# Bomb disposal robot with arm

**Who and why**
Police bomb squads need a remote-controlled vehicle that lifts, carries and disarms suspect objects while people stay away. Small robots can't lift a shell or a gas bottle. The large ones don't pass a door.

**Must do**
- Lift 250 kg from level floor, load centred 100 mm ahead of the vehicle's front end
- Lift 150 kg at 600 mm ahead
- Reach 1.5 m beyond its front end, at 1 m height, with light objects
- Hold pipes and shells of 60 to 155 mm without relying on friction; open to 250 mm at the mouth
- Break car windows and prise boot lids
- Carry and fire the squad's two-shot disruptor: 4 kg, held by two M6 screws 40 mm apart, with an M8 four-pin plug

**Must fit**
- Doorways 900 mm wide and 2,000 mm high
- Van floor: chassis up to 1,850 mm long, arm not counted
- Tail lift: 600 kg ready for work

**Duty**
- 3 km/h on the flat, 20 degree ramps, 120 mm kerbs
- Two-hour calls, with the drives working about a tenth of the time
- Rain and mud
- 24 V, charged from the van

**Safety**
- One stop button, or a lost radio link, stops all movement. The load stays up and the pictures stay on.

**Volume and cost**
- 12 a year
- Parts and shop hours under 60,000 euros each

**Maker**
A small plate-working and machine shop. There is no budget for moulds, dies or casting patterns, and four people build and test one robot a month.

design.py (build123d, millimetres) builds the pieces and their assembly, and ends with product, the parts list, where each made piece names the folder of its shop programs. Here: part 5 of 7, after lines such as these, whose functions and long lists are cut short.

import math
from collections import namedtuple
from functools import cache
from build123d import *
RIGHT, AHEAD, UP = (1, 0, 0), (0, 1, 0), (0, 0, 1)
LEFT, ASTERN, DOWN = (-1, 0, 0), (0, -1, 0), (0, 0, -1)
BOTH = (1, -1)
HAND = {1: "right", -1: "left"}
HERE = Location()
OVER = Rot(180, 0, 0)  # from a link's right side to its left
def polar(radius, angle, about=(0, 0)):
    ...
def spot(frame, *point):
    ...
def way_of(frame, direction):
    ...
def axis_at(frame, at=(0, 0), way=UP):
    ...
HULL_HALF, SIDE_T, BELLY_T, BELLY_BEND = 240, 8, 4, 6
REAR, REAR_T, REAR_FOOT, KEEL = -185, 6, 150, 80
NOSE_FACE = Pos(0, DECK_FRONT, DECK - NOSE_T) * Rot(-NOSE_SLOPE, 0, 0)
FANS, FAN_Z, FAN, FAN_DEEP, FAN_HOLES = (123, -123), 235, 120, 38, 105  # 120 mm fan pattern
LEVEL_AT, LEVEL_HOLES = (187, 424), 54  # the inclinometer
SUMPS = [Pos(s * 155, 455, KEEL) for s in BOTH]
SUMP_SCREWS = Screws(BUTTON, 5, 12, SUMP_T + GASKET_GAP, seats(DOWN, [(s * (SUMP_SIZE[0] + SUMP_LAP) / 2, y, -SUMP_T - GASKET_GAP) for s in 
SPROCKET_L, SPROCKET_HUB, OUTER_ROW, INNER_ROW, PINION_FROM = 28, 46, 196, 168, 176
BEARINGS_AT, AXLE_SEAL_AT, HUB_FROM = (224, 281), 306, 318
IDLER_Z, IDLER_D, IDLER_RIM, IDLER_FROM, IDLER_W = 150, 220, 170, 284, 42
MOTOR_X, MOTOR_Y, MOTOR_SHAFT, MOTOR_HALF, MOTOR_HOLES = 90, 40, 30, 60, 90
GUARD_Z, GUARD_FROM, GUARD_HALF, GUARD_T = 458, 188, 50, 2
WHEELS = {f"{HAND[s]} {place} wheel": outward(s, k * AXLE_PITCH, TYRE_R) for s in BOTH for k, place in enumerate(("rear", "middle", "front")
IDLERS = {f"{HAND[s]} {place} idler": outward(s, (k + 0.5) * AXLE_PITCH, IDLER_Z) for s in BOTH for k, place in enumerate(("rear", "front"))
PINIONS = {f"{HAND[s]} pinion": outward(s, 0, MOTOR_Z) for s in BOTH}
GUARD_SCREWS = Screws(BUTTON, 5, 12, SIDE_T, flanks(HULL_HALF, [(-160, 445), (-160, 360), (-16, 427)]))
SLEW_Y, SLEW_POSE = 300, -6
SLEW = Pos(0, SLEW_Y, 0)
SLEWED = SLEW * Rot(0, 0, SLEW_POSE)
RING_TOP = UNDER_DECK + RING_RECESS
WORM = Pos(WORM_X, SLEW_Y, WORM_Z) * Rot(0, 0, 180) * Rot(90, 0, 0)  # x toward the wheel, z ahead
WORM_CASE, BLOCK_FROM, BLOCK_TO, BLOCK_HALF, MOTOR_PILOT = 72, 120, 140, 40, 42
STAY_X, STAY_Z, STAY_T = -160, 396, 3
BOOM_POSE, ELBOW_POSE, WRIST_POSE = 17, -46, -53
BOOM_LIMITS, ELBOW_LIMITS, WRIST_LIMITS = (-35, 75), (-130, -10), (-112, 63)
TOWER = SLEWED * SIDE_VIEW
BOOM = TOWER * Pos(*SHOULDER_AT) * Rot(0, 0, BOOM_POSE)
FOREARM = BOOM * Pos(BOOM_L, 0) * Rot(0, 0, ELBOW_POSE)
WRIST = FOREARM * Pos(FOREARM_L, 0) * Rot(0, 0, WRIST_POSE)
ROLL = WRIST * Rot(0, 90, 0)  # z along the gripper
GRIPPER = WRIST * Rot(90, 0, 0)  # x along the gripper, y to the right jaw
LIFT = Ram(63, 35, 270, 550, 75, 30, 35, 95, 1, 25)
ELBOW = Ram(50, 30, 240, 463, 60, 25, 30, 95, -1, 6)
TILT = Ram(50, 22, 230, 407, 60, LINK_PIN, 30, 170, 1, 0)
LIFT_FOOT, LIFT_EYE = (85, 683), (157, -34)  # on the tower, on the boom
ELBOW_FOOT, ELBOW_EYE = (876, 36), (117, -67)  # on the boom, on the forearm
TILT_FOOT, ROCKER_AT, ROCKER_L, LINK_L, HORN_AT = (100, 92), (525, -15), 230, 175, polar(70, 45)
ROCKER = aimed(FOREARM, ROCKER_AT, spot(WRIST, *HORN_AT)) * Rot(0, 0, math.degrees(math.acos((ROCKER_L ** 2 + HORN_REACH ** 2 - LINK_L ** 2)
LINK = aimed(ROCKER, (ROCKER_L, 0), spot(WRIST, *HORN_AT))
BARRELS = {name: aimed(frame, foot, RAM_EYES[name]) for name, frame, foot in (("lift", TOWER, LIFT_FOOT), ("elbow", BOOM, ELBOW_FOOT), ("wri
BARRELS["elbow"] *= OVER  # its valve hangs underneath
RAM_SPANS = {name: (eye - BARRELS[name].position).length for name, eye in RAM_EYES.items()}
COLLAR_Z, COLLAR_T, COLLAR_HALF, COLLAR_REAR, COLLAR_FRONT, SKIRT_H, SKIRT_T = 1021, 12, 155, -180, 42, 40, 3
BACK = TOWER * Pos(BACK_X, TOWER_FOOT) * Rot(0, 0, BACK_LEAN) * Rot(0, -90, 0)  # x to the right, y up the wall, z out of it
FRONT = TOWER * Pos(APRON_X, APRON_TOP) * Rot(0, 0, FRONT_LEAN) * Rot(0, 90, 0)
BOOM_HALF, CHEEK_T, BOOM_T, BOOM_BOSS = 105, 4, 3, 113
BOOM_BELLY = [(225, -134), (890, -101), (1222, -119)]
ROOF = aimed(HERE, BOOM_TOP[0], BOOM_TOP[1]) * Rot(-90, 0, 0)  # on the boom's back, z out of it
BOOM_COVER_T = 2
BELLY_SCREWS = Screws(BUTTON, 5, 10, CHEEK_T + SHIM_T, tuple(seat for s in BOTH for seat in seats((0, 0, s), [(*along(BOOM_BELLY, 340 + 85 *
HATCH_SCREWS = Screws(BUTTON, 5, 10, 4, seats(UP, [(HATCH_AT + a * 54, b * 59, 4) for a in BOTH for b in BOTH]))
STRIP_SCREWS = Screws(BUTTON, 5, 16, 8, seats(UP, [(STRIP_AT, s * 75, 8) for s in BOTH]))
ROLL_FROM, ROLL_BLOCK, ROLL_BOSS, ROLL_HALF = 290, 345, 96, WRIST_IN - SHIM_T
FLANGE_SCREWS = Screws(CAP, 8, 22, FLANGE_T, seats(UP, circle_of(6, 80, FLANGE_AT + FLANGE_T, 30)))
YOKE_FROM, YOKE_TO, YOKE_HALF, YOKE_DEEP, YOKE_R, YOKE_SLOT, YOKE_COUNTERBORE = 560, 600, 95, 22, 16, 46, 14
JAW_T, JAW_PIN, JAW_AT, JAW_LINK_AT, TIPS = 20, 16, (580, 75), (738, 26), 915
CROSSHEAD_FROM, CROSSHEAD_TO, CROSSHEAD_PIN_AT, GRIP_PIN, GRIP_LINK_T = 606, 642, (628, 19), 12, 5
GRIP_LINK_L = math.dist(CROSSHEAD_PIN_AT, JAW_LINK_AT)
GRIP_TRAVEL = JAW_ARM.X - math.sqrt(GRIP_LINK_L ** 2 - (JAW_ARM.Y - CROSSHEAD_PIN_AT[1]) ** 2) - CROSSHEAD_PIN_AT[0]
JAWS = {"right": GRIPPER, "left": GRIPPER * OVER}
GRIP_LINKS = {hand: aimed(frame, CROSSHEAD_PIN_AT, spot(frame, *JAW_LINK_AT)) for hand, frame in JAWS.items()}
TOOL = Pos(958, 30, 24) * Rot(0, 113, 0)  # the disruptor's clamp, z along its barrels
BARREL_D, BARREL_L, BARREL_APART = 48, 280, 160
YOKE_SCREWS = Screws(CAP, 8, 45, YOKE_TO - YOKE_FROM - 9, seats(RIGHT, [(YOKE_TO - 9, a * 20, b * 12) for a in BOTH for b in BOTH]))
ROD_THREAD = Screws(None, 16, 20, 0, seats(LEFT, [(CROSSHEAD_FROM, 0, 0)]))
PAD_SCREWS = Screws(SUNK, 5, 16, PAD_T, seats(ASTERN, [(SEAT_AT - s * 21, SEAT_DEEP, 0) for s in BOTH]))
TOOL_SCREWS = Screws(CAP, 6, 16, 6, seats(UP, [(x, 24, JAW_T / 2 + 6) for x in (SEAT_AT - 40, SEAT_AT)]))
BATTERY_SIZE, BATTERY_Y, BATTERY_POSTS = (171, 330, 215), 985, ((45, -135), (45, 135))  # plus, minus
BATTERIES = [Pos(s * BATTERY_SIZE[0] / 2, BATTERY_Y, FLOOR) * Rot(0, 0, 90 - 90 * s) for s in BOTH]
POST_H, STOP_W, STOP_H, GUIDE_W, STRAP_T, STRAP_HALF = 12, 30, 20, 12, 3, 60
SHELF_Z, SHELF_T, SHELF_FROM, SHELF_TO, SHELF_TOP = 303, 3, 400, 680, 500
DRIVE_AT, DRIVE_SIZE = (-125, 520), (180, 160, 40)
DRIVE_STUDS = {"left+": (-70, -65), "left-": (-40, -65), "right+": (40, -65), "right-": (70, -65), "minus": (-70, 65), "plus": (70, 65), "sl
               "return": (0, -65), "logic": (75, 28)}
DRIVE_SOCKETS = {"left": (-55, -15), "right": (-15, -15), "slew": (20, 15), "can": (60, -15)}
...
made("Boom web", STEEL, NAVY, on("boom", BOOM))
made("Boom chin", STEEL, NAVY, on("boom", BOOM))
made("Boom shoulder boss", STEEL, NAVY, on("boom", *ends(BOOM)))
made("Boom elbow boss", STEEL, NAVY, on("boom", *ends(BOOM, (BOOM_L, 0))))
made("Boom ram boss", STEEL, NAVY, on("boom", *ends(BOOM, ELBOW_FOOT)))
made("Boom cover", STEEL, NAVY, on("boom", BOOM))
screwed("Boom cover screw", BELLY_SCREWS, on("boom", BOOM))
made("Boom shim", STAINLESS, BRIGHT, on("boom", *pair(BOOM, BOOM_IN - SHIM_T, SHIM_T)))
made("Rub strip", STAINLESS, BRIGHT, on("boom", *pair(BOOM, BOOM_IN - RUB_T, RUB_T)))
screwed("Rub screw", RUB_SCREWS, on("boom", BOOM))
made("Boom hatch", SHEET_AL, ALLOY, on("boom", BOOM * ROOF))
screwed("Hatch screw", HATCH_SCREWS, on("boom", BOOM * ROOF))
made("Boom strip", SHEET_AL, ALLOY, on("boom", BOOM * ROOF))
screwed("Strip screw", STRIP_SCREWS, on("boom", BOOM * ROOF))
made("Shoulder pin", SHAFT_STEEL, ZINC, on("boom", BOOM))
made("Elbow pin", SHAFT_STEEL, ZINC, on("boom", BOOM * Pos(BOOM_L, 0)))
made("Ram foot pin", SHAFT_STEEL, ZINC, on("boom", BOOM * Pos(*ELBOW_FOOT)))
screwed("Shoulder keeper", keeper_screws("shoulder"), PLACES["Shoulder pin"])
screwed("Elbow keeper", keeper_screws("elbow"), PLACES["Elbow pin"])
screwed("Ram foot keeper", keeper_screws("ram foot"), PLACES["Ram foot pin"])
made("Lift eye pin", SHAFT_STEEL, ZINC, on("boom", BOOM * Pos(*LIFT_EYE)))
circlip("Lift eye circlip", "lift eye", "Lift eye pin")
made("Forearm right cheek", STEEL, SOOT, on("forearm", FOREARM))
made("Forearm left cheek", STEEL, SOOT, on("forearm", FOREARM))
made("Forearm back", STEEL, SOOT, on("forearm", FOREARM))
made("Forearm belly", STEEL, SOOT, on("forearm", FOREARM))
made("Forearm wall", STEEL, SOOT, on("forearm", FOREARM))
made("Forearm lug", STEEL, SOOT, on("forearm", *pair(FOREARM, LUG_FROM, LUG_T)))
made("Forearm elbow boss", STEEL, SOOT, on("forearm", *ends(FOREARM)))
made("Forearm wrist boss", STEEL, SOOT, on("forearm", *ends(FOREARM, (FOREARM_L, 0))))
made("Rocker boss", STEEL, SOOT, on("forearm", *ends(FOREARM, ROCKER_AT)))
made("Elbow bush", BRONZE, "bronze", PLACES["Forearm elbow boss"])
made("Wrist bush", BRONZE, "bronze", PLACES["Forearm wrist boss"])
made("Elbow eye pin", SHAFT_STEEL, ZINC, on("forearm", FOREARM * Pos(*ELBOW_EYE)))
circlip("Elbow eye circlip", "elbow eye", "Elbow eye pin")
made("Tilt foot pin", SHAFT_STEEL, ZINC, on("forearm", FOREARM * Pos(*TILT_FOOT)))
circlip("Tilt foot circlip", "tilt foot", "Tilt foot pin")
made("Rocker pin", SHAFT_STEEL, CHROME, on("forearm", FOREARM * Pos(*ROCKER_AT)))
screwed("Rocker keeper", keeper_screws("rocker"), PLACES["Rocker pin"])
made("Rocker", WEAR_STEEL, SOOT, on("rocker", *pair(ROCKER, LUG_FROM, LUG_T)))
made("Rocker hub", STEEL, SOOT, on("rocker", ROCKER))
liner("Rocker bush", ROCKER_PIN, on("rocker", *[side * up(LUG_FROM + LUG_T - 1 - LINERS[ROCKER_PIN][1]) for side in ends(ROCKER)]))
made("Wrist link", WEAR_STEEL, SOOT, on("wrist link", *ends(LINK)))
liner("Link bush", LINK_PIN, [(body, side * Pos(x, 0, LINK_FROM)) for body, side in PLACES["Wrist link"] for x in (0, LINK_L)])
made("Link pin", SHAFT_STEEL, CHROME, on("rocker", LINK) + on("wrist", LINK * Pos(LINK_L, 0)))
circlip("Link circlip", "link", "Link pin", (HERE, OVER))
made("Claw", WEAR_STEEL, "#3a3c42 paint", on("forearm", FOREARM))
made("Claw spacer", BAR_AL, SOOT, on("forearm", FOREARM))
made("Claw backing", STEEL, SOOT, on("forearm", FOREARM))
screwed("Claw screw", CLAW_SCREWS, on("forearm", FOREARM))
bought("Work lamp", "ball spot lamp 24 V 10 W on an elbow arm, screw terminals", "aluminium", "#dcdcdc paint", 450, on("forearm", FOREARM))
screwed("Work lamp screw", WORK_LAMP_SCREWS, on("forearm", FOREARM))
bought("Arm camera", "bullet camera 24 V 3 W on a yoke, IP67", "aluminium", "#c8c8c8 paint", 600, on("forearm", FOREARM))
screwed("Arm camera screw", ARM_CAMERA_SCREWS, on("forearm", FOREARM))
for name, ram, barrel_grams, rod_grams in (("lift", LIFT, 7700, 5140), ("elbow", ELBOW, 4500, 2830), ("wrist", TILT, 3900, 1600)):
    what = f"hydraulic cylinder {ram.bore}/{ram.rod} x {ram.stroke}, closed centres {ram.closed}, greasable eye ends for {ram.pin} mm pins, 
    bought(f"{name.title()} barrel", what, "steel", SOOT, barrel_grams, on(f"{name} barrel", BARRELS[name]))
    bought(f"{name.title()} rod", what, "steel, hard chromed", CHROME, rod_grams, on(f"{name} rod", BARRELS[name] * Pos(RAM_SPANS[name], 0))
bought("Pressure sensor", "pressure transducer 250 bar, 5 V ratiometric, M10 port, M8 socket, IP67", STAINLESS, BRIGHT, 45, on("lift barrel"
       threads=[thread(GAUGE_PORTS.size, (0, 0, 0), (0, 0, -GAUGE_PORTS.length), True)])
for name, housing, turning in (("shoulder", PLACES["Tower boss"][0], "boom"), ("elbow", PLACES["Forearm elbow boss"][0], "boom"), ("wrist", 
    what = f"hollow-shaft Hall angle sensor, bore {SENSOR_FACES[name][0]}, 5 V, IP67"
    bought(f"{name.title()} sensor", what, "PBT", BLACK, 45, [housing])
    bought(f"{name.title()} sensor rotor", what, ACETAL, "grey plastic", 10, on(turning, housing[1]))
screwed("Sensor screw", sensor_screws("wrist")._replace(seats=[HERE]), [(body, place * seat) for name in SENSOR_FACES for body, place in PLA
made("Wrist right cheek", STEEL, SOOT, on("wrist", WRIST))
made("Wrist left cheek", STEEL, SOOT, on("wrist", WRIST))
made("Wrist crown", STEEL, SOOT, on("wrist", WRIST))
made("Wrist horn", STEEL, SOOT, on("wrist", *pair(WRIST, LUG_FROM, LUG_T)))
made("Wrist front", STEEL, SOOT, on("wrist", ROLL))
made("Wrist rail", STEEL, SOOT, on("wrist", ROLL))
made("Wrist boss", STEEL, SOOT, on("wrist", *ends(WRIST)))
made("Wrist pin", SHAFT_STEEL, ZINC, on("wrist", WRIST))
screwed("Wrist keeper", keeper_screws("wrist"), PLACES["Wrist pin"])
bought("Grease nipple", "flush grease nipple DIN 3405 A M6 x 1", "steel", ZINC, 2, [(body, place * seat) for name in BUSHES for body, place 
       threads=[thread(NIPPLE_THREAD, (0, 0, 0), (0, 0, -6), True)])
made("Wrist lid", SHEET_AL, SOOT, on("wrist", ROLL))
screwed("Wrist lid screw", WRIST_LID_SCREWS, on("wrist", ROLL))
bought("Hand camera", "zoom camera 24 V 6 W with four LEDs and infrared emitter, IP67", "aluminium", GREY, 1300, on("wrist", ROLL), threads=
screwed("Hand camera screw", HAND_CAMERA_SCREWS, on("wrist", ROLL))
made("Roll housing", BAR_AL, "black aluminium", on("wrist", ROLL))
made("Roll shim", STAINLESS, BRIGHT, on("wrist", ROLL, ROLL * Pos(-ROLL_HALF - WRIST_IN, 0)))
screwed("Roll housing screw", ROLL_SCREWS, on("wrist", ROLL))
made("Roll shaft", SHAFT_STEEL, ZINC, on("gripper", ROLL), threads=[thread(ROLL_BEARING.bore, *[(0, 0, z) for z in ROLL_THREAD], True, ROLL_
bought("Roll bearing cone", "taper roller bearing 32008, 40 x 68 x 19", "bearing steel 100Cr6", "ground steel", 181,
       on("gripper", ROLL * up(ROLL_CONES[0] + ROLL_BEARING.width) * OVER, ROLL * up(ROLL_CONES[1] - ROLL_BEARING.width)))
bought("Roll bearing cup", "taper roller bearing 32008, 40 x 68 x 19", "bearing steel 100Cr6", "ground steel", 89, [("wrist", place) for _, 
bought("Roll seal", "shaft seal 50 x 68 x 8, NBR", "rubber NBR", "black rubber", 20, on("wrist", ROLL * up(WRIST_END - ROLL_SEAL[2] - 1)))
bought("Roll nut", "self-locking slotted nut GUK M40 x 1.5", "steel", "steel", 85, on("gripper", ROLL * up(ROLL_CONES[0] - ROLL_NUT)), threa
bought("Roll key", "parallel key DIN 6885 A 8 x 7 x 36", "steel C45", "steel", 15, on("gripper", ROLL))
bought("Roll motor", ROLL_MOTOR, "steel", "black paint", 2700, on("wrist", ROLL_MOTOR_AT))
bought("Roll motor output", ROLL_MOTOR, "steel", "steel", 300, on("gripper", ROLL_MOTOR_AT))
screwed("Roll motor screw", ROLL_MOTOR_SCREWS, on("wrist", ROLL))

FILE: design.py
# ---- gripper
GRIP_RAM, DISRUPTOR = "flanged hydraulic cylinder 55/25 x 55 with pilot check valve, 210 bar", "twin-barrel water disruptor with jaw clamp and M8 firing socket"
JAW_BODIES, GRIP_LINK_BODIES = {f"{hand} jaw": frame for hand, frame in JAWS.items()}, {f"{hand} grip link": frame for hand, frame in GRIP_LINKS.items()}
bought("Grip barrel", GRIP_RAM, "steel", NAVY, 1900, on("gripper", GRIPPER), threads=threads_of(YOKE_SCREWS))
bought("Grip rod", GRIP_RAM, "steel, hard chromed", CHROME, 950, on("grip rod", GRIPPER), threads=[thread(ROD_THREAD.size, (CROSSHEAD_FROM, 0, 0), (CROSSHEAD_FROM + ROD_THREAD.length, 0, 0), True)])
screwed("Flange screw", FLANGE_SCREWS, on("gripper", ROLL))
made("Yoke", HARD_AL, SOOT, on("gripper", GRIPPER))
screwed("Yoke screw", YOKE_SCREWS, on("gripper", GRIPPER))
made("Crosshead", SHAFT_STEEL, DARK, on("grip rod", GRIPPER))
made("Jaw", WEAR_STEEL, "#4b473b paint", each(JAW_BODIES))
liner("Jaw bush", JAW_PIN, each(JAW_BODIES, Pos(*JAW_AT, -JAW_T / 2)))
liner("Grip bush", GRIP_PIN, each(JAW_BODIES, Pos(*JAW_LINK_AT, -JAW_T / 2)) + on("grip rod", *[frame * Pos(*CROSSHEAD_PIN_AT, -JAW_T / 2) for frame in JAWS.values()]))
made("Jaw pad", WEAR_STEEL, DARK, each(JAW_BODIES))
screwed("Pad screw", PAD_SCREWS, each(JAW_BODIES))
made("Jaw pin", SHAFT_STEEL, CHROME, on("gripper", *[GRIPPER * Pos(JAW_AT[0], s * JAW_AT[1]) for s in BOTH]))
circlip("Jaw circlip", "jaw", "Jaw pin")
made("Grip link", STEEL, DARK, each(GRIP_LINK_BODIES, HERE, OVER))

made("Grip pin", SHAFT_STEEL, CHROME, each(GRIP_LINK_BODIES, HERE, Pos(GRIP_LINK_L, 0)))
circlip("Grip circlip", "grip", "Grip pin")
bought("Disruptor clamp", DISRUPTOR, "aluminium", ALLOY, 1400, on("right jaw", GRIPPER))
bought("Disruptor barrel", DISRUPTOR, "steel", "#37363a paint", 1300, on("right jaw", *[GRIPPER * TOOL * Pos(0, s * BARREL_APART / 2) for s in BOTH]))
screwed("Disruptor screw", TOOL_SCREWS, on("right jaw", GRIPPER))

# ---- clips and clinch nuts
clip_places = lambda keep: [(c.body, LINKS[c.body] * c.place) for c in CLIPS.values() if keep(c)]
on_rear_plate = lambda clip: any(clip is CLIPS[name] for name in REAR_CLIPS)
for kind, (d, _) in CLIP_KINDS.items():
    bought(kind, f"stand-off hose and cable clip {d} mm, hinged, M5", "PA6", BLACK, 8, clip_places(lambda c: c.kind == kind))
screwed("Clip screw", CLIP_SCREW, clip_places(lambda c: c.body != "boom" and not on_rear_plate(c)))
screwed("Clip bolt", CLIP_BOLT, clip_places(lambda c: c.body == "boom"))
nutted("Clip nut", CLIP_BOLT, "Clip bolt")
screwed("Rear clip bolt", REAR_CLIP_BOLT, clip_places(on_rear_plate))
nutted("Rear clip nut", REAR_CLIP_BOLT, "Rear clip bolt")
CLINCHED = {"Right chain guard": clinch_seats(GUARD_SCREWS, GUARD_T)[:3], "Left chain guard": clinch_seats(GUARD_SCREWS, GUARD_T)[3:],
            "Belly": clinch_seats(SUMP_SCREWS, BELLY_T, *SUMPS), "Shelf": clinch_seats(CLIP_SCREW, SHELF_T, CLIPS["pump lead"].place, CLIPS["nose loom"].place),
            "Union stay": clinch_seats(CLIP_SCREW, STAY_T, CLIPS["rear loom"].place, CLIPS["tray loom"].place), "Collar skirt": clinch_seats(CLIP_SCREW, SKIRT_T, TOWER * CLIPS["tower hoses"].place),
            "Boom back": clinch_seats(HATCH_SCREWS, BOOM_T, BOOM * ROOF) + clinch_seats(STRIP_SCREWS, BOOM_T, BOOM * ROOF), "Boom cover": clinch_seats(BELLY_SCREWS, BOOM_COVER_T, BOOM)}
CLINCH_HOSTS = [sheet for sheet, places in CLINCHED.items() for _ in places]
bought("Clinch nut", "self-clinching nut S-M5-2", "steel", ZINC, 0.9, [(PLACES[sheet][0][0], place) for sheet, places in CLINCHED.items() for place in places], threads=[thread(5, (0, 0, -1.4), (0, 0, 2))])


def copies(name, piece):
    return [place * piece for _, place in PLACES[name]]


# ======================================================================== order of assembly and joins
def all_of(*names):
    """Copies' names; a piece's name stands for all its copies."""
    return [copy for name in names for copy in ([f"{name}-{k + 1}" for k in range(len(PLACES[name]))] if name in PLACES else [name])]


def place_of(copy):
    name, _, number = copy.rpartition("-")
    return PLACES[name][int(number) - 1]


def put(names, way=UP, travel=60, frame=HERE):
    return {"put": all_of(*names.split(", ")), "from": list(way_of(frame, way)), "travel": travel}


def led_in(names, *moves, frame=HERE):
    return {"put": all_of(*names.split(", ")), "path": [list(way_of(frame, move)) for move in moves]}


def driven(*names, travel=30, body=None):
    """Steps for copies that go in along their own z, one for each direction."""
    ways = {}
    for copy in all_of(*names):
        if body in (None, place_of(copy)[0]):
            ways.setdefault(tuple(round(v, 6) + 0 for v in way_of(place_of(copy)[1], UP)), []).append(copy)
    return [{"put": batch, "from": list(way), "travel": travel} for way, batch in ways.items()]


def group(name, *steps):
    return {"group": name, "steps": list(steps)}


def joined(how, *pairs):
    """Each pair is "a / b": every copy of a with every copy of b, or one with one where both have equally many."""
    sides = [[all_of(*side.split(", ")) for side in both.split(" / ")] for both in pairs]
    return [[a, b, how] for first, second in sides for a, b in (zip(first, second) if len(first) == len(second) else [(a, b) for a in first for b in second])]


def rings(name, n):
    return f"{name} inner ring-{n}, {name} outer ring-{n}"


def on_body(name, body):
    return [copy for copy in all_of(name) if place_of(copy)[0] == body]


def axle_steps(n, body, frame):
    stack, inward = on_body("Bull sprocket", body) + on_body("Axle sprocket", body), way_of(frame, DOWN)
    return [group(f"axle unit {n}", put(f"Axle housing-{n}"), put(rings("Axle bearing", 2 * n), UP, 40, frame), put(f"Bearing spacer-{n}", DOWN, 70, frame), put(rings("Axle bearing", 2 * n - 1), DOWN, 30, frame),
                  put(f"Axle seal-{n}", UP, 20, frame), put(f"Axle-{n}", UP, 160, frame)),
            put(f"@axle unit {n}", UP, 90, frame),
            *[led_in(copy, inward * (abs(place_of(copy)[1].position.X) - INNER_ROW + SPROCKET_L + 1), (0, -20, 0), inward * 80, (0, 0, 450)) for copy in stack],
            *[put(copy, DOWN, 60, frame) for copy in (*on_body("Sprocket spacer", body), f"Axle washer-{n}")]]


def wheel_steps(n, body, frame):
    return [group(f"wheel {n}", put(f"Hub-{n}"), put(f"Hub star-{n}", UP, 20, frame), put(f"Wheel disc-{n}", UP, 20, frame), *driven("Wheel bolt", body=body),
                  put(f"Rim-{n}, Tyre-{2 * n - 1}, Tyre-{2 * n}", DOWN, 90, frame), *driven("Rim bolt", body=body)), put(f"@wheel {n}", UP, 120, frame)]


def idler_steps(n, frame):
    return [put(f"Idler stub-{n}", UP, 20, frame),
            group(f"idler {n}", put(f"Idler wheel-{n}"), put(f"Idler tread-{n}", UP, 50, frame), put(rings("Idler bearing", 2 * n - 1), DOWN, 20, frame), put(rings("Idler bearing", 2 * n), UP, 30, frame)),
            put(f"@idler {n}", UP, 40, frame), put(f"Idler washer-{n}", UP, 20, frame)]


def with_nuts(sheet):
    return group(sheet.lower(), put(sheet), *driven(*[f"Clinch nut-{n}" for n, host in enumerate(CLINCH_HOSTS, 1) if host == sheet]))


def clip_steps(body, facing=None):
    steps = driven(*CLIP_KINDS, travel=10, body=body) + driven("Clip screw", travel=18, body=body)
    return [step for step in steps if facing in (None, tuple(step["from"]))]


def boom_clip_steps():
    """Clips and nuts come in through the boom's open belly or its mouth."""
    def inside(*names):
        spots = {copy: spot(BOOM.inverse() * place_of(copy)[1], 0, 0) for name in names for copy in on_body(name, "boom")}
        return [led_in(copy, (0, 0, -math.copysign(12, at.Z)), (0, -200, 0) if at.X < BOOM_BELLY[1][0] else (450, 0, 0), frame=BOOM) for copy, at in spots.items()]
    return inside(*CLIP_KINDS) + driven("Clip bolt") + inside("Clip nut")


def pinned(name, travel, *onward):
    return [*[led_in(copy, (0, 0, travel), *onward, frame=place_of(copy)[1]) for copy in all_of(f"{name} pin")], *[put(copy, DOWN, 6, place_of(copy)[1]) for copy in all_of(f"{name} circlip")]]


ORDER = [
    # the hull is welded
    with_nuts("Belly"), put("@belly"), put("Battery stop, Battery guide"), put("Rear bulkhead, Front bulkhead"), put("Hull side-1", RIGHT), put("Hull side-2", LEFT),
    put("Nose ledge"), put("Draw lug", ASTERN), *driven("Jack lug"),
    # running gear
    *[step for n, (body, frame) in enumerate(WHEELS.items(), 1) for step in axle_steps(n, body, frame)[:2]],
    *[led_in(f"Nut strip-{2 * n - 1}, Nut strip-{2 * n}", (0, 0, -130), (0, 450, 0), frame=frame) for n, frame in enumerate(WHEELS.values(), 1)], *driven("Housing screw", "Jack screw", travel=40),
    *[step for n, frame in enumerate(IDLERS.values(), 1) for step in idler_steps(n, frame)[:1]], *driven("Stub screw"),
    *[step for n, (body, frame) in enumerate(WHEELS.items(), 1) for step in axle_steps(n, body, frame)[2:]], *driven("Axle bolt"),
    *[step for n, frame in enumerate(IDLERS.values(), 1) for step in idler_steps(n, frame)[1:]], *driven("Idler bolt"),
    *[step for n, s in enumerate(BOTH, 1) for step in (
        group(f"travel drive {n}", put(f"{HAND[s].title()} travel motor, Travel shaft-{n}"), put(f"Motor key-{n}"), put(f"Motor sprocket-{n}", (s, 0, 0)), *driven(f"Sprocket set screw-{n}")),
        led_in(f"@travel drive {n}", (0, -65, 0), (0, 0, 450)))], *driven("Motor washer"), *driven("Motor screw", travel=40), *driven("Draw screw", travel=70),
    *[{"put": [chain], "in_place": "wound"} for chain in all_of("Motor chain", "Axle chain")],
    with_nuts("Right chain guard"), with_nuts("Left chain guard"), put("@right chain guard", UP, 180), put("@left chain guard", UP, 180), *driven("Guard screw"),
    # oil supply and electrics
    put("Power pack", UP, 450), *driven("Pump screw"), led_in("Filler pipe", (0, 110, 0), (0, 0, 450)), put("Dipstick", UP, 145), put("Inlet filter", ASTERN), *driven("Inlet screw"),
    with_nuts("Shelf"),
    group("electrics", put("@shelf"), put("Motor drive, Contactor, Fuse box, Pump fuse"), *driven("Shelf unit screw"), put("Bus bar"), *driven("Bus nut"), *clip_steps("hull", UP),
          *driven("Standoff", body="hull"), put("Main board"), *driven("Board screw", body="hull")),
    put("@electrics", UP, 230), put("Shelf shim", UP, 110), *driven("Shelf screw"), *driven("Shelf nut"),
    put("Battery lining", UP, 450), put("Battery-1", UP, 450), put("Battery-2", UP, 450), group("strap", put("Battery strap"), put("Battery cushion", DOWN)), put("@strap", UP, 250), *driven("Strap screw"),
    *driven("Switch plate"), put("Isolator", LEFT, 45), *driven("Stop button", travel=50), *driven("Panel nut-2", "Panel nut-3", travel=40),
    put("Name plate-1", RIGHT), put("Name plate-2", LEFT), *driven("Name screw"),
    # the slew drive is built under the deck
    group("slew drive", put("Slew housing, Slew inner ring, Worm"), put("Worm key"), put("Slew motor, Slew motor output", AHEAD), *driven("Slew motor screw")),
    with_nuts("Union stay"),
    group("deck", put("Deck"), put("@slew drive", DOWN), *driven("Ring screw", travel=45), put("Slew seal"), put("Turret hub"),
          put("Union rotor, Union stator", DOWN, 190), *driven("Union screw"), put("@union stay", DOWN), *driven("Stay screw"), *clip_steps("hull", LEFT)),
    put("@deck", UP, 200), *driven("Deck screw", "Bulkhead screw", travel=40),
    # tower
    group("tower head", put("Head cheek-1"), put("Tower boss-1", DOWN, 15, TOWER), put("Head back, Head web", DOWN, 20, TOWER), put("Head cheek-2", DOWN, 20, TOWER), put("Tower boss-2", UP, 15, TOWER), put("Head bar")),
    with_nuts("Collar skirt"),

    group("tower", put("Tower foot"), put("Lift lug"), put("Tower back, Tower apron"), put("Box wall", DOWN, 20, BACK), put("Box rim", DOWN, 20, BACK),
          put("Tower right side", UP, 20, TOWER), put("Tower left side", DOWN, 20, TOWER), put("Cover rail", UP, 20, FRONT),
          put("Collar"), put("@collar skirt", DOWN, 10), put("@tower head"), *driven("Shoulder bush", travel=40)),
    put("@tower", UP, 90), led_in("Foot screw", (0, 0, 60), (0, 35, 0), (0, 0, 75), (0, 300, 0), frame=SLEWED),
    put("Valve bank", UP, 40, BACK), led_in("Valve screw", (0, 0, -65), (40, 0, 0), (0, 0, -300), frame=BACK), *driven("Accumulator", travel=15),
    *driven("Standoff", body="tower"), *driven("Tower board"), *driven("Board screw", body="tower"), *clip_steps("tower"),
    *[led_in(f"Small gland-{n}", (0, -24, 0), (0, 0, -40), (-x, 0, -20), (0, 0, -300), frame=BACK) for n, x in enumerate(BOX_WAYS.values(), 1)],
    led_in("Large gland", (0, 10, 0), (-80, 0, 0), (0, -150, 0), (0, 0, -300), frame=BACK), *driven(*[f"{name} nut" for name in GLANDS], travel=10),
    put("Shoulder sensor, Shoulder sensor rotor", DOWN, 20, TOWER), *driven("Sensor screw", body="tower"),
    group("lift cylinder", put("Lift barrel, Lift rod"), *driven("Pressure sensor")),
    put("@lift cylinder", RIGHT, 150, TOWER), *driven("Lift foot pin", travel=300), *driven("Pin plate", "Grease lid"), *driven("Pin plate screw", "Grease lid screw"), led_in("Grease lid nut", (0, 0, -30), (0, 45, 0), (250, 0, 0), frame=TOWER),
    # boom
    with_nuts("Boom back"),
    group("boom", put("@boom back"), put("Boom lever, Boom lug", ASTERN, 20, BOOM), put("Boom diaphragm, Boom web", ASTERN, 160, BOOM), put("Boom cheek-1", UP, 20, BOOM), put("Boom cheek-2", DOWN, 20, BOOM),
          put("Boom chin", ASTERN, 20, BOOM), *driven("Boom shoulder boss", "Boom elbow boss", "Boom ram boss"), *boom_clip_steps(), put("Rub strip", ASTERN, 80, BOOM), *driven("Rub screw"),
          put("Elbow barrel, Elbow rod", RIGHT, 600, BOOM * Rot(0, 0, -4)), *driven("Ram foot pin", travel=230), *driven("Ram foot keeper"), *driven("Boom strip"), *driven("Strip screw")),
    put("@boom", UP, 200), *driven("Shoulder pin", travel=230), *driven("Shoulder keeper"), *pinned("Lift eye", 65, (0, -130, 0), (0, 0, 200)),
    # forearm
    group("rocker", put("Rocker hub"), put("Rocker-1", UP, 20, ROCKER), put("Rocker-2", DOWN, 20, ROCKER), *driven("Rocker bush")),
    group("claw cheek", put("Forearm right cheek"), put("Claw backing", DOWN, 20, FOREARM)),
    group("forearm", put("Forearm back"), put("Forearm wall", ASTERN, 20, FOREARM), put("Forearm lug", LEFT, 220, FOREARM), put("Forearm belly", ASTERN, 20, FOREARM),
          put("@claw cheek", UP, 20, FOREARM), put("Forearm left cheek", DOWN, 20, FOREARM),
          put("Forearm wrist boss-1, Rocker boss-1", DOWN, 8, FOREARM), put("Forearm wrist boss-2, Rocker boss-2", UP, 8, FOREARM), *driven("Forearm elbow boss"),
          *driven("Elbow bush", "Wrist bush", travel=40), put("Elbow sensor, Elbow sensor rotor, Wrist sensor, Wrist sensor rotor", DOWN, 20, FOREARM), *driven("Sensor screw", body="forearm"), *clip_steps("forearm"),
          put("@rocker", RIGHT, 90, ROCKER), *driven("Rocker pin", travel=140), *driven("Rocker keeper"), put("Wrist barrel, Wrist rod", AHEAD, 60, FOREARM), *pinned("Tilt foot", 60)),
    put("@forearm", RIGHT, 250, FOREARM), *driven("Elbow pin", travel=230), *driven("Elbow keeper"), *pinned("Elbow eye", 100),
    # wrist, roll unit and gripper
    group("wrist", put("Wrist crown"), put("Wrist horn", LEFT, 20, WRIST), put("Wrist front", RIGHT, 20, WRIST), put("Wrist right cheek", UP, 20, WRIST), put("Wrist left cheek", DOWN, 20, WRIST),
          put("Wrist rail", ASTERN, 20, WRIST), *driven("Wrist boss"), put("Hand camera", AHEAD, 30, WRIST), *driven("Hand camera screw"), *clip_steps("wrist")),
    put("@wrist", RIGHT, 150, WRIST), *driven("Wrist pin", travel=170), *driven("Wrist keeper"), *driven("Grease nipple", travel=10), *driven("Link pin", travel=130),
    *[step for n, s in enumerate(BOTH, 1) for step in (
        group(f"wrist link {n}", put(f"Wrist link-{n}"), *driven(f"Link bush-{2 * n - 1}", f"Link bush-{2 * n}")), led_in(f"@wrist link {n}", (0, 0, 21 * s), (0, 60, 0), frame=LINK))],
    *[put(copy, DOWN, 6, place_of(copy)[1]) for copy in all_of("Link circlip")],
    group("roll unit", put("Roll housing"), put("Roll bearing cone-1, Roll bearing cup-1", DOWN, 40, ROLL), put("Roll bearing cone-2, Roll bearing cup-2", UP, 45, ROLL), put("Roll seal", UP, 15, ROLL),
          put("Roll shaft", UP, 140, ROLL), put("Roll nut", DOWN, 45, ROLL), put("Roll key", AHEAD, 20, ROLL), put("Roll motor, Roll motor output", DOWN, 40, ROLL), *driven("Roll motor screw")),
    put("@roll unit", UP, 300, ROLL), put("Roll shim", UP, 55, ROLL), *driven("Roll housing screw"),
    put("Grip barrel, Grip rod", UP, 20, ROLL), *driven("Flange screw"), put("Yoke", UP, 80, ROLL), *driven("Yoke screw", travel=50),
    group("crosshead", put("Crosshead"), *driven("Grip bush", body="grip rod")), put("@crosshead", UP, 30, ROLL),
    *[step for n, (body, frame) in enumerate(JAW_BODIES.items(), 1) for step in (
        group(body, put(f"Jaw-{n}"), *driven("Jaw bush", "Grip bush", body=body), put(f"Jaw pad-{n}", ASTERN, 20, frame), *driven("Pad screw", body=body)), put(f"@{body}", AHEAD, 60, frame))],
    *pinned("Jaw", 55), *driven("Grip link"), *pinned("Grip", 45),
    *driven("Arm camera"), *driven("Arm camera screw"), *driven("Claw spacer"), *driven("Claw"), *driven("Claw screw", travel=85), *driven("Work lamp"), *driven("Work lamp screw", travel=15),
    # tray and mast
    group("tray", put("Tray"), *driven("Tray grommet"), put("Sonar", ASTERN), *driven("Sonar screw"), put("Radio"), put("Rear lamp, Rear lamp lens"), put("Filter block, Filter bowl"), *driven("Tray unit screw"), put("Aerial base, Aerial whip")),
    led_in("@tray", (0, 0, 50), (0, -400, 0)), *driven("Tray screw"),
    put("Tray tab-1", RIGHT), put("Tray tab-2", LEFT), *driven("Tab screw", "Tray knob"), *[led_in(f"Tray knob nut-{n}", (-12 * s, 0, 0), (0, 0, 80)) for n, s in enumerate(BOTH, 1)],
    group("mast", put("Mast foot"), put("Mast"), put("Hoop clamp", UP, 620), put("Mast head"), *driven("Mast grommet"), put("Dome camera, Dome", DOWN), *driven("Dome screw")),
    put("@mast"), *[led_in(copy, (0, 0, 110), (*polar(200, 10 + 120 * k), 0)) for k, copy in enumerate(all_of("Mast screw"))],
    # covers, wheels and tool
    group("rear plate", put("Tow bar"), put("Tow ring", ASTERN), put("Rear plate", AHEAD), put("Rear stiffener", AHEAD), *driven("Tow screw"), *driven("Tow nut"), put("Fan", AHEAD), *driven("Fan screw"), put("Charge socket, Key switch, Catch plate", ASTERN),
          *driven("Socket screw", "Catch screw"), *driven("Panel nut-1", travel=40), put("Type plate", ASTERN), put("Inclinometer", AHEAD), *clip_steps("hull", AHEAD),
          *driven("Inclinometer screw", "Rear clip bolt"), *driven("Rear clip nut")),
    put("@rear plate", ASTERN), *driven("Rear screw"), put("Hoop", UP, 600), *driven("Clamp screw", "Hoop plug"),
    group("nose", put("Nose cover"), put("Nose gasket", DOWN, 20, NOSE_FACE), *driven("Nose camera"), *driven("Panel nut-4")), put("@nose", UP, 40, NOSE_FACE), *driven("Nose screw"),
    *[step for n in (1, 2) for step in (group(f"belly cover {n}", put(f"Belly cover-{n}"), put(f"Belly gasket-{n}")), put(f"@belly cover {n}", DOWN, 20))], *driven("Belly cover screw"),
    group("box lid", put("Box lid"), put("Box gasket", UP, 20, BACK)),  # it goes in edgewise, past the lift cylinder
    {**put("@box lid", (0.34, 0, -0.94), 320, BACK), "turn": {**axis_at(BACK, (BOX_LEFT, 0, BOX_FRONT - BOX_SCREWS.grip), AHEAD), "angle": 70}},
    *[led_in(copy, (0, 0, -25), (BOX_MID - seat.position.X, 280 - seat.position.Y, 0), (0, 0, -300), frame=BACK) for copy, seat in zip(all_of("Box screw"), BOX_SCREWS.seats)],
    put("Tower cover", AHEAD, 250, SLEWED), *driven("Cover screw"), with_nuts("Boom cover"),
    put("@boom cover", ASTERN, 40, BOOM), put("Boom shim", ASTERN, 40, BOOM), *driven("Boom cover screw"), *driven("Boom hatch"), *driven("Hatch screw"),
    put("Wrist lid", ASTERN, 20, WRIST), *driven("Wrist lid screw"),
    *[step for n, (body, frame) in enumerate(WHEELS.items(), 1) for step in wheel_steps(n, body, frame)], *driven("Wheel knob"),
    led_in("Disruptor clamp, Disruptor barrel", (0, 0, 120), frame=GRIPPER), *driven("Disruptor screw")]

JOINS = [
    # MIG fillet welds; TIG on the aluminium and stainless pieces; the cover rails are welded from behind, so that the cover lies flat
    *joined("weld", "Belly / Hull side, Rear bulkhead, Front bulkhead, Battery stop, Battery guide", "Rear bulkhead / Hull side", "Front bulkhead / Hull side", "Nose ledge / Hull side", "Rear bulkhead / Draw lug",
            "Hull side-1 / Jack lug-1, Jack lug-2", "Hull side-2 / Jack lug-3, Jack lug-4", "Rear plate / Rear stiffener", "Tow bar / Tow ring", "Hub / Hub star", "Mast / Mast foot, Mast head",
            "Tower foot / Tower right side, Tower left side, Tower back, Tower apron, Lift lug", "Tower back / Tower right side, Tower left side", "Tower apron / Tower right side, Tower left side",
            "Box wall / Tower back, Tower right side, Box rim", "Box rim / Tower right side",
            "Cover rail / Tower left side, Tower right side", "Collar / Tower right side, Tower left side, Tower back, Collar skirt, Head cheek, Head back", "Head back / Head cheek, Head bar", "Head web / Head cheek", "Tower boss / Head cheek",
            "Boom back / Boom cheek, Boom lever, Boom lug, Boom diaphragm, Boom web", "Boom web / Boom cheek, Boom lug", "Boom diaphragm / Boom cheek, Boom lever", "Boom chin / Boom cheek",
            "Boom shoulder boss / Boom cheek", "Boom elbow boss / Boom cheek", "Boom ram boss / Boom cheek",
            "Forearm back / Forearm wall, Forearm lug", "Forearm wall / Forearm lug", "Forearm belly / Forearm wall, Forearm lug", "Claw backing / Forearm right cheek", "Rocker hub / Rocker",
            *[f"{name} / Forearm right cheek, Forearm left cheek" for name in ("Forearm back", "Forearm wall", "Forearm belly", "Forearm elbow boss", "Forearm wrist boss", "Rocker boss")],
            "Wrist crown / Wrist horn, Wrist front", *[f"{name} / Wrist right cheek, Wrist left cheek" for name in ("Wrist crown", "Wrist front", "Wrist rail", "Wrist boss")]),

    *joined("press", "Shoulder bush / Tower boss", "Elbow bush / Forearm elbow boss", "Wrist bush / Forearm wrist boss", "Axle seal / Axle housing", "Slew seal / Deck", "Roll seal / Roll housing",
            *[f"Clinch nut-{n} / {sheet}" for n, sheet in enumerate(CLINCH_HOSTS, 1)], "Hoop plug / Hoop", "Dipstick / Filler pipe",
            "Roll bearing cup / Roll housing", "Roll bearing cone / Roll shaft",
            "Lift eye pin / Boom lever-1", "Elbow eye pin, Tilt foot pin / Forearm lug-1", "Link pin / Rocker-1, Wrist horn-1", "Jaw pin / Yoke", "Grip pin-1, Grip pin-2 / Grip link-1", "Grip pin-3, Grip pin-4 / Grip link-3",
            "Rocker bush / Rocker hub", "Link bush-1, Link bush-2 / Wrist link-1", "Link bush-3, Link bush-4 / Wrist link-2", "Jaw bush / Jaw", "Grip bush-1, Grip bush-2 / Jaw", "Grip bush-3, Grip bush-4 / Crosshead",
            "Shoulder sensor rotor / Shoulder pin", "Elbow sensor rotor / Elbow pin", "Wrist sensor rotor / Wrist pin",
            *[f"{bearing} {ring} ring-{n} / {seat}-{(n + 1) // 2}" for bearing, ring, seat in (("Axle bearing", "inner", "Axle"), ("Axle bearing", "outer", "Axle housing"), ("Idler bearing", "inner", "Idler stub"), ("Idler bearing", "outer", "Idler wheel"))
              for n in range(1, 2 * len(PLACES[seat]) + 1)]),
    *joined("glue", "Idler tread / Idler wheel", "Nose gasket / Nose cover", "Belly gasket / Belly cover", "Battery strap / Battery cushion", "Battery stop, Battery guide / Battery lining", "Type plate / Rear plate"),
    *joined("glue", "Dome / Dome camera", "Rear lamp lens / Rear lamp"),  # each pair comes sealed as one unit
    *joined("clamp", "Hoop clamp / Mast", "Hoop clamp / Hoop"),
    *joined("crimp", "Power pack / Filler pipe"),  # the union's nut swages its cutting ring into the pipe
    *joined("snap", *[f"{name.capitalize()} circlip / {name.capitalize()} pin" for name in CLEVIS_PINS if name != "link"], "Link circlip-1, Link circlip-2 / Link pin-1", "Link circlip-3, Link circlip-4 / Link pin-2")]


# ======================================================================== joints
def hinge(name, parent, child, frame, limits=None, pose=0, at=(0, 0)):
    return {"name": name, "type": "hinge", "on": parent, "moves": child, **axis_at(frame, at), **({"range": [v - pose for v in limits]} if limits else {})}


def ram_joints(name, ram, parent):
    span = RAM_SPANS[name]
    return [hinge(f"{name} foot", parent, f"{name} barrel", BARRELS[name]),
            {"name": f"{name} stroke", "type": "slide", "on": f"{name} barrel", "moves": f"{name} rod", **axis_at(BARRELS[name], (span, 0), RIGHT), "range": [ram.closed - span, ram.closed + ram.stroke - span]}]


JOINTS = [
    *[{"name": body, "type": "hinge", "on": "hull", "moves": body, "at": list(spot(frame, 0, 0, z)), "axis": list(RIGHT)} for frames, z in ((WHEELS, BEARINGS_AT[1]), (IDLERS, IDLER_FROM), (PINIONS, INNER_ROW)) for body, frame in frames.items()],
    hinge("slew", "hull", "tower", SLEW * up(RING_TOP), (-180, 180), SLEW_POSE), hinge("worm", "hull", "worm", WORM),
    hinge("shoulder", "tower", "boom", BOOM, BOOM_LIMITS, BOOM_POSE), hinge("elbow", "boom", "forearm", FOREARM, ELBOW_LIMITS, ELBOW_POSE),
    hinge("wrist", "forearm", "wrist", WRIST, WRIST_LIMITS, WRIST_POSE), hinge("roll wrist", "wrist", "gripper", ROLL * up(ROLL_BLOCK), (-180, 180)),
    *ram_joints("lift", LIFT, "tower"), *ram_joints("elbow", ELBOW, "boom"), *ram_joints("wrist", TILT, "forearm"),
    hinge("rocker", "forearm", "rocker", ROCKER), hinge("wrist link", "rocker", "wrist link", LINK),
    {"name": "grip", "type": "slide", "on": "gripper", "moves": "grip rod", **axis_at(GRIPPER, (YOKE_FROM, 0), RIGHT), "range": [0, GRIP_TRAVEL]},
    *[hinge(body, "gripper", body, frame, at=JAW_AT) for body, frame in JAW_BODIES.items()], *[hinge(body, "grip rod", body, frame) for body, frame in GRIP_LINK_BODIES.items()]]

LOOPS = [{"between": ["lift rod", "boom"], **axis_at(BOOM, LIFT_EYE)}, {"between": ["elbow rod", "forearm"], **axis_at(FOREARM, ELBOW_EYE)},
         {"between": ["wrist link", "wrist"], **axis_at(WRIST, HORN_AT)}, {"between": ["wrist rod", "rocker"], **axis_at(LINK)},
         *[{"between": [f"{hand} grip link", f"{hand} jaw"], **axis_at(frame, JAW_LINK_AT)} for hand, frame in JAWS.items()]]


def chain_couples(n, hand):
    rear, middle, front = [f"{hand} {place} wheel" for place in ("rear", "middle", "front")]
    outer, inner = on_body("Axle sprocket", middle)
    return [{"follows": f"{hand} pinion", "drive": rear, "between": [f"Motor sprocket-{n}", f"Bull sprocket-{n}"], "belt": f"Motor chain-{n}"},
            {"follows": middle, "drive": rear, "between": [inner, *on_body("Axle sprocket", rear)], "belt": f"Axle chain-{n}"},
            {"follows": front, "drive": middle, "between": [*on_body("Axle sprocket", front), outer], "belt": f"Axle chain-{n + 2}"}]


# ======================================================================== wiring and hoses
# Rails
#   battery   two 12 V 120 Ah in series, through the isolator and a 350 A slow fuse to the bus bar and both contactors; all drives together at their rating draw 340 A
#   drive     24 V 247 A from the drive contactor: motor drive; travel motors 108 A each (144 for seconds), slew motor 31 A (46), with their brakes and encoders
#   pump      24 V 78 A from the pump contactor on a 125 A slow fuse: power pack, whose return joins the drive's minus bar
#   +24V      5 A on a 15 A blade fuse: main board, with resettable fuses for _CAM (radio, cameras, sonar, inclinometer), _AUX (fans, lamp, stop loop, drive's logic),
#             _ARM (tower board, arm cameras and lamp) and, through the stop relay, _COIL (contactor coils, 0.8 A)
#   +24V_SAFE 9.7 A (11.8) from the drive contactor on a 15 A blade fuse, over the slip ring: four of eight valve solenoids at a time, the roll brake and, on its own 10 A blade fuse,
#             the roll motor's bridge, which reports its current, so that the controller holds it to 8.3 A (200 N m)
#   +24V_FIRE from _COIL through the main board's arming relay and a slip ring way of its own: two firing relays on the tower board, 2 A for 20 ms; at rest each shorts and isolates its cartridge
#   +5V, +3V3 a converter on each board: controller, CAN, angle sensors, lift pressure sensors and the roll's absolute encoder
# Key switch, stop button and the link watchdog lie in series with the stop relay's coil: any one drops both contactors, the valves, all brakes and the firing supply, and video stays on.
# Each socket lists its units, and each unit's cable its nets, in the order of the pins; the arm's video lines have returns of their own up to the radio.
CAN, VIDEO3, VIDEO4 = ["CANH", "CANL"], ["VIDEO3", "RETURN3"], ["VIDEO4", "RETURN4"]
SLIP_RING = {"slip ring": ["+24V_ARM", "GND", "+24V_FIRE", "GND", *CAN, *VIDEO3, *VIDEO4]}
CHAMBERS = ("bore", "annulus")
SOCKETS = {
    "Main board": {"J1": {"supply": ["+24V", "+24V", "GND", "GND"]},
                   "J2": {"drive coil": ["+24V_COIL", "DRIVE_COIL"], "pump coil": ["+24V_COIL", "PUMP_COIL"]},
                   "J3": {"stop": ["KEYED", "LOOP"], "nose camera": ["+24V_CAM", "GND", "VIDEO1"]},
                   "J4": SLIP_RING,
                   "J5": {"radio": ["+24V_CAM", "GND", *CAN, "VIDEO1", "VIDEO2", *VIDEO3, *VIDEO4], "dome": ["+24V_CAM", "GND", *CAN, "VIDEO2"],
                          "rear lamp": ["+24V_AUX", "REAR_LAMP"], "sonar": ["+24V_CAM", "GND", "RANGE"]},
                   "J6": {"right fan": ["+24V_AUX", "FANS"], "left fan": ["+24V_AUX", "FANS"], "key": ["+24V_AUX", "KEYED"], "level": ["+24V_CAM", "GND", "PITCH", "HEEL"]},
                   "J7": {"drive": ["+24V_AUX", "GND", *CAN]}},
    "Tower board": {"J1": {"power": ["+24V_SAFE", "GND"]},
                    "J2": SLIP_RING,
                    "J3": {chamber: ["+5V", "GND", chamber.upper()] for chamber in CHAMBERS},
                    "J4": {"valves": ["+24V_COIL", "+24V_COIL", *[f"VALVE{k}" for k in range(1, 9)]]},
                    "J5": {"roll": ["ROLL_A", "ROLL_B", "+24V_BRAKE", "BRAKE", "+5V", "GND", "DATA_A", "DATA_B"]},
                    "J6": {joint: ["+5V", "GND", joint.upper()] for joint in SENSOR_FACES},
                    "J7": {"arm camera": ["+24V_ARM", "GND", *VIDEO3], "hand camera": ["+24V_ARM", "GND", *VIDEO4], "work lamp": ["+24V_ARM", "WORK_LAMP"]},
                    "J8": {"firing": [f"SHOT{k}_{lead}" for k in (1, 2) for lead in "AB"]}}}
COLOURS = ("brown", "blue", "white", "green", "yellow", "grey", "pink", "red", "black", "violet")
HOSES = {3: 6.5, 5: 9.3}  # bore: outside; DN5 loses 1.3 bar a metre at the pump's flow, DN3 7.5 at the elbow's
HARNESSES = []


def end(copy, by, at, out, frame=HERE, **more):
    return {"on": copy, "by": by, "at": list(spot(frame, *at)), "out": list(way_of(frame, out)), **more}


def ring(copy, size, at, angle, stacked=0, **more):
    """A ring terminal on an upright stud."""
    return end(copy, f"ring M{size}", Vector(*at) + (0, 0, stacked), (*polar(1, angle), 0), row=list(UP), **more)


def plugs(board, *refs, **more):
    """The tower board's housings go on after their cables have passed the glands."""
    return {ref: {"board": f"{board}-1", "ref": ref, "keyed": "a sleeve with the socket's number", "fitted_in_place": board == "Tower board", **more} for ref in refs}

def in_gland(way):
    name, number = ("Small gland", list(BOX_WAYS).index(way) + 1) if way in BOX_WAYS else ("Large gland", 1)
    return {"gland": fork((0, 0, GLANDS[name].high / 2 - 4), UP, GLAND_PLACES[way], by=f"{name}-{number}")}


def clipped(*names):
    frames = {name: LINKS[CLIPS[name].body] * CLIPS[name].place for name in names}
    number = lambda name: [key for key, clip in CLIPS.items() if clip.kind == CLIPS[name].kind].index(name) + 1
    return {name: {"by": f"{CLIPS[name].kind}-{number(name)}", "at": list(spot(frame, 0, 0, CLIP_KINDS[CLIPS[name].kind][1])), "along": list(way_of(frame, RIGHT))} for name, frame in frames.items()}


def fork(at, way, frame=HERE, **more):
    return {"at": list(spot(frame, *at)), "along": list(way_of(frame, way)), **more}


def by_way(*points, frame=HERE):
    return [list(spot(frame, *point)) for point in points]


def cable(board, unit, mm2, d, amps, kind="cable", loaded=2, heavy=""):
    """The cable from a board's socket to a unit; its first cores carry the current, and may be heavier."""
    ref, units = next((ref, units) for ref, units in SOCKETS[board].items() if unit in units)
    first, nets = sum(map(len, list(units.values())[:list(units).index(unit)])), units[unit]
    return {"kind": f"{len(nets)}x{mm2} {kind}", "d": d, "from": ref, "to": unit,
            "cores": [[net, str(first + k + 1), str(k + 1), *((COLOURS[k] + heavy, amps) if k < loaded else (COLOURS[k], min(amps, 1) if net.startswith(("+24", "GND", "BRAKE")) else 0.02))] for k, net in enumerate(nets)]}


def hose(start, finish, size=3):
    return {"kind": f"black hydraulic hose DN{size}, 300 bar", "d": HOSES[size], "from": start, "to": finish}


def harness(name, after, ends, runs, holds=None, **load):
    HARNESSES.append({"name": name, "after": after, "ends": ends, "holds": holds or {}, "runs": runs, **load})


def strap(name, after, net, size, amps, start, finish, *run, holds=None):
    """One heavy wire from stud to stud."""
    harness(name, after, {"a": start, "b": finish}, [["a", *run, "b"]], holds, wires=[[net, "a.1", "b.1", size, amps]])


# ---- battery and bus
post = lambda n, pole: spot(BATTERIES[n], *BATTERY_POSTS[pole], BATTERY_SIZE[2] + POST_H)
drive_stud = lambda name: spot(ON_SHELF["drive"], *DRIVE_STUDS[name], DRIVE_SIZE[2])
drive_socket = lambda name, by: end("Motor drive-1", by, (*DRIVE_SOCKETS[name], DRIVE_SIZE[2] + 8), UP, ON_SHELF["drive"], row=list(RIGHT), keyed="coloured sleeves")
fuse_stud = lambda name: spot(ON_SHELF["fuses"], *FUSE_STUDS[name], BUS_H)
pump_fuse_stud = lambda s: spot(ON_SHELF["pump fuse"], 0, s * PUMP_FUSE_STUDS / 2, PUMP_FUSE_SIZE[2])
switched = lambda name: spot(ON_SHELF[name], 0, -CONTACTOR_POLES / 2, BUS_H)
isolator = lambda s, out: end("Isolator-1", "ring M10", (s * 18, 0, -36), out, PLACES["Isolator"][0][1], row=list(LEFT))
lug = lambda copy, at, angle: ring(copy, 8, at, angle, mm2=120)  # tubular cable lug 120 mm2 with an M8 eye
red, blue = "{} mm2 red silicone".format, "{} mm2 blue silicone".format
MAIN_AMPS, TRAVEL_AMPS, SLEW_AMPS, PUMP_AMPS, ARM_AMPS = 340, 108, 31, 78, 9.7
strap("Battery link", "Panel nut-3", "+12V", red(120), MAIN_AMPS, lug("Battery-1", post(0, 1), 180), lug("Battery-2", post(1, 0), 0), 250, *by_way((0, 1120, 335)))
strap("Battery plus", "Panel nut-3", "BAT+", red(120), MAIN_AMPS, lug("Battery-1", post(0, 0), 20), isolator(1, ASTERN), 180, *by_way((187, 868, 360)))
strap("Main feed", "Panel nut-3", "MAIN+", red(120), MAIN_AMPS, isolator(-1, LEFT), ring("Fuse box-1", 10, fuse_stud("in"), 90), 190, *by_way((183, 745, 410)))
strap("Drive plus", "Panel nut-3", "DRIVE+", red(70), 2 * TRAVEL_AMPS + SLEW_AMPS, ring("Contactor-1", 8, switched("drive contactor"), 178), ring("Motor drive-1", 8, drive_stud("plus"), -2), 56)
strap("Drive minus", "Panel nut-3", "GND", blue(120), MAIN_AMPS, lug("Battery-2", post(1, 1), 255), lug("Motor drive-1", drive_stud("minus"), 80), 265, *by_way((-172, 696, 342)))
strap("Arm feed", "Panel nut-3", "DRIVE+", red(6), ARM_AMPS, ring("Contactor-1", 8, switched("drive contactor"), 20, 5), ring("Fuse box-1", 4, fuse_stud("safe"), 175), 140, *by_way((95, 600, 388)))
strap("Pump feed", "Panel nut-3", "PUMP_FEED+", red(25), PUMP_AMPS, ring("Contactor-2", 8, switched("pump contactor"), 325), ring("Pump fuse-1", 8, pump_fuse_stud(1), 165), 102)
strap("Pump plus", "Panel nut-3", "PUMP+", red(25), PUMP_AMPS, ring("Pump fuse-1", 8, pump_fuse_stud(-1), 247), ring("Power pack-1", 8, (*PUMP_STUDS["plus"], PUMP_Z + 62), 25),
      58, "pump lead", 280, *by_way((130, 345, 305), (95, 260, 250)), holds=clipped("pump lead"))
strap("Pump minus", "Panel nut-3", "GND", blue(25), PUMP_AMPS, ring("Motor drive-1", 6, drive_stud("return"), 275), ring("Power pack-1", 8, (*PUMP_STUDS["minus"], PUMP_Z + 62), 160),
      295, *by_way((-118, 385, 325), (-105, 290, 265)))
harness("Board supply", "Panel nut-3", {**plugs("Main board", "J1"), "plus": ring("Fuse box-1", 4, fuse_stud("board"), 250), "minus": ring("Motor drive-1", 6, drive_stud("logic"), 0)},
        [["J1", 125, *by_way((135, 520, 385)), "plus"], ["J1", 225, *by_way((90, 525, 395), (20, 548, 375)), "minus"]],
        wires=[[net, f"J1.{k + 1}", "minus.1" if net == "GND" else "plus.1", f"AWG16 {'blue' if net == 'GND' else 'red'}", 2.5] for k, net in enumerate(SOCKETS["Main board"]["J1"]["supply"])])
harness("Coils", "Panel nut-3", {**plugs("Main board", "J2"), **{f"{name} coil": end(f"Contactor-{k + 1}", "lead", (0, -30, 25), ASTERN, ON_SHELF[f"{name} contactor"]) for k, name in enumerate(("drive", "pump"))}},
        [["J2", 115, *by_way((35, 520, 365)), "drive coil"], ["J2", 130, *by_way((80, 520, 365)), "pump coil"]], cables=[cable("Main board", f"{name} coil", 0.5, 4.2, 0.4) for name in ("drive", "pump")])
harness("Drive bus", "Panel nut-3", {**plugs("Main board", "J7"), "drive": drive_socket("can", "Micro-Fit 2x2")}, [["J7", 135, *by_way((-35, 485, 395)), "drive"]],
        cables=[cable("Main board", "drive", 0.25, 4.4, 0.3, "twisted pair cable")])

# ---- travel and slew motors
FEEDBACK = ("BRAKE+", "BRAKE-", "+5V", "GND", "COUNT_A", "COUNT_B")


def motor_harness(name, after, copy, size, amps, power, tails, feedback, split, *run, holds=None):
    studs = {pole: ring("Motor drive-1", 6, drive_stud(name + pole), 90 if name == "slew" else 270) for pole in "+-"}
    harness(f"{name.title()} motor", after, {"plus": studs["+"], "minus": studs["-"], "socket": drive_socket(name, "Micro-Fit 2x3"), "motor": end(copy, "lead", *power)},
            [["plus", tails[0], "split"], ["minus", tails[1], "split"], ["socket", tails[2], *by_way(*feedback), "split"], {"via": ["split", *run, "motor"], "cover": "braid"}], {"split": split, **(holds or {})},
            wires=[["M+", "plus.1", "motor.7", f"{size} mm2 red silicone", amps], ["M-", "minus.1", "motor.8", f"{size} mm2 black silicone", amps]],
            cables=[{"kind": "6x0.25 screened cable", "d": 5, "from": "socket", "to": "motor", "cores": [[net, str(k + 1), str(k + 1), COLOURS[k], 1 if k < 2 else 0.05] for k, net in enumerate(FEEDBACK)]}])


motor_harness("left", "Panel nut-3", "Left travel motor-1", 25, TRAVEL_AMPS, ((-MOTOR_X, *MOTOR_GLAND), AHEAD), (85, 80, 170), [(-180, 470, 395)], fork((-165, 370, 365), (0.4, -1, 0)), 295, *by_way((-110, 230, 320)))
motor_harness("right", "Panel nut-3", "Right travel motor-1", 25, TRAVEL_AMPS, ((MOTOR_X, *MOTOR_GLAND), AHEAD), (85, 80, 210), [(-110, 465, 400)], fork((-60, 370, 330), (0.5, -1, -0.3)), 330, *by_way((10, 290, 305), (80, 190, 292)))
motor_harness("slew", "@deck", "Slew motor-1", 4, SLEW_AMPS, (spot(WORM, 52, 0, BLOCK_TO + 170), LEFT), (130, 110, 155), [(-112, 575, 405)], fork((-90, 650, 420), (1, 0, 0.4)), 200, *by_way((0, 630, 445)))

# ---- switches, tray and rear plate
harness("Nose", "Panel nut-3", {**plugs("Main board", "J3"), "stop": end("Stop button-1", "screw", (0, 0, -48), DOWN, PLACES["Stop button"][0][1]),
                                "nose camera": end("Nose camera-1", "lead", (0, 0, -12), DOWN, PLACES["Nose camera"][0][1])},
        [{"via": ["J3", 230, *by_way((-5, 530, 385), (-20, 600, 370)), "nose loom"], "cover": "braid"}, ["nose loom", 340, *by_way((-50, 760, 380), (-130, 840, 455)), "stop"],
         ["nose loom", 400, *by_way((20, 760, 370), (120, 790, 400)), "nose camera"]], clipped("nose loom"),
        cables=[cable("Main board", "stop", 0.5, 4.2, 0.05), cable("Main board", "nose camera", 0.14, 3.8, 0.1, "screened cable")])
stator_lead = lambda name: end("Union stator-1", "lead", (0, 50, SLIP_RING_Z[name]), AHEAD, SLEW)
slip_ring_cable = lambda board: cable(board, "slip ring", 0.25, 7.3, 1, "screened twisted pair cable")
harness("Slip ring below", "@deck", {**plugs("Main board", "J4"), "slip ring": stator_lead("slip ring")}, [["J4", 185, *by_way((70, 425, 388)), "slip ring"]], cables=[slip_ring_cable("Main board")])
harness("Arm power below", "@deck", {"plus": ring("Fuse box-1", 4, fuse_stud("arm"), 320), "minus": ring("Motor drive-1", 6, drive_stud("logic"), 335, 4), "union": stator_lead("power")},
        [["plus", 360, *by_way((205, 540, 375), (130, 450, 398), (50, 410, 416)), "union"], ["minus", 250, *by_way((5, 500, 400), (5, 430, 418)), "union"]],
        wires=[["+24V_SAFE", "plus.1", "union.1", "2.5 mm2 red flex", ARM_AMPS], ["GND", "minus.1", "union.2", "2.5 mm2 blue flex", ARM_AMPS]])

fan = lambda k: end(f"Fan-{k + 1}", "lead", (FANS[k], REAR + REAR_T + 25, FAN_Z + FAN / 2), UP)
harness("Rear plate", "@deck", {**plugs("Main board", "J6"), "right fan": fan(0), "left fan": fan(1), "key": end("Key switch-1", "screw", (0, 0, -42), DOWN, PLACES["Key switch"][0][1]),
                                "charger": end("Charge socket-1", "screw", (0, 0, -32), DOWN, PLACES["Charge socket"][0][1]), "level": end("Inclinometer-1", "lead", (LEVEL_AT[0] - 35, REAR + REAR_T + 14, LEVEL_AT[1]), LEFT),
                                "plus": ring("Fuse box-1", 4, fuse_stud("charge"), 270), "minus": ring("Motor drive-1", 6, drive_stud("logic"), 310, 2)},
        [["J6", 100, "split"], ["plus", 320, *by_way((160, 480, 375), (60, 470, 400)), "split"], ["minus", 170, *by_way((-20, 500, 415)), "split"],
         {"via": ["split", 235, *by_way((-150, 400, 425)), "rear loom", 355, *by_way((-178, 116, 450), (-168, 0, 462)), "tail"], "cover": "braid"},
         ["tail", 115, "key"], ["tail", 125, "charger"], ["tail", 230, *by_way((-130, -120, 400)), "left fan"], ["tail", 205, *by_way((-140, -135, 405)), "left fan lead", 155, "right fan lead"],
         ["right fan lead", 120, "right fan"], ["right fan lead", 100, "level"]],
        {"split": fork((-45, 448, 402), LEFT), **clipped("rear loom", *REAR_CLIPS), "tail": fork((-170, -40, 462), ASTERN)},
        wires=[["CHARGE+", "plus.1", "charger.1", "2.5 mm2 red flex", 12], ["GND", "minus.1", "charger.2", "2.5 mm2 blue flex", 12]],
        cables=[*[cable("Main board", unit, 0.25, 3.6, 0.3) for unit in ("right fan", "left fan", "key")], cable("Main board", "level", 0.14, 4.4, 0.03, "screened cable")])
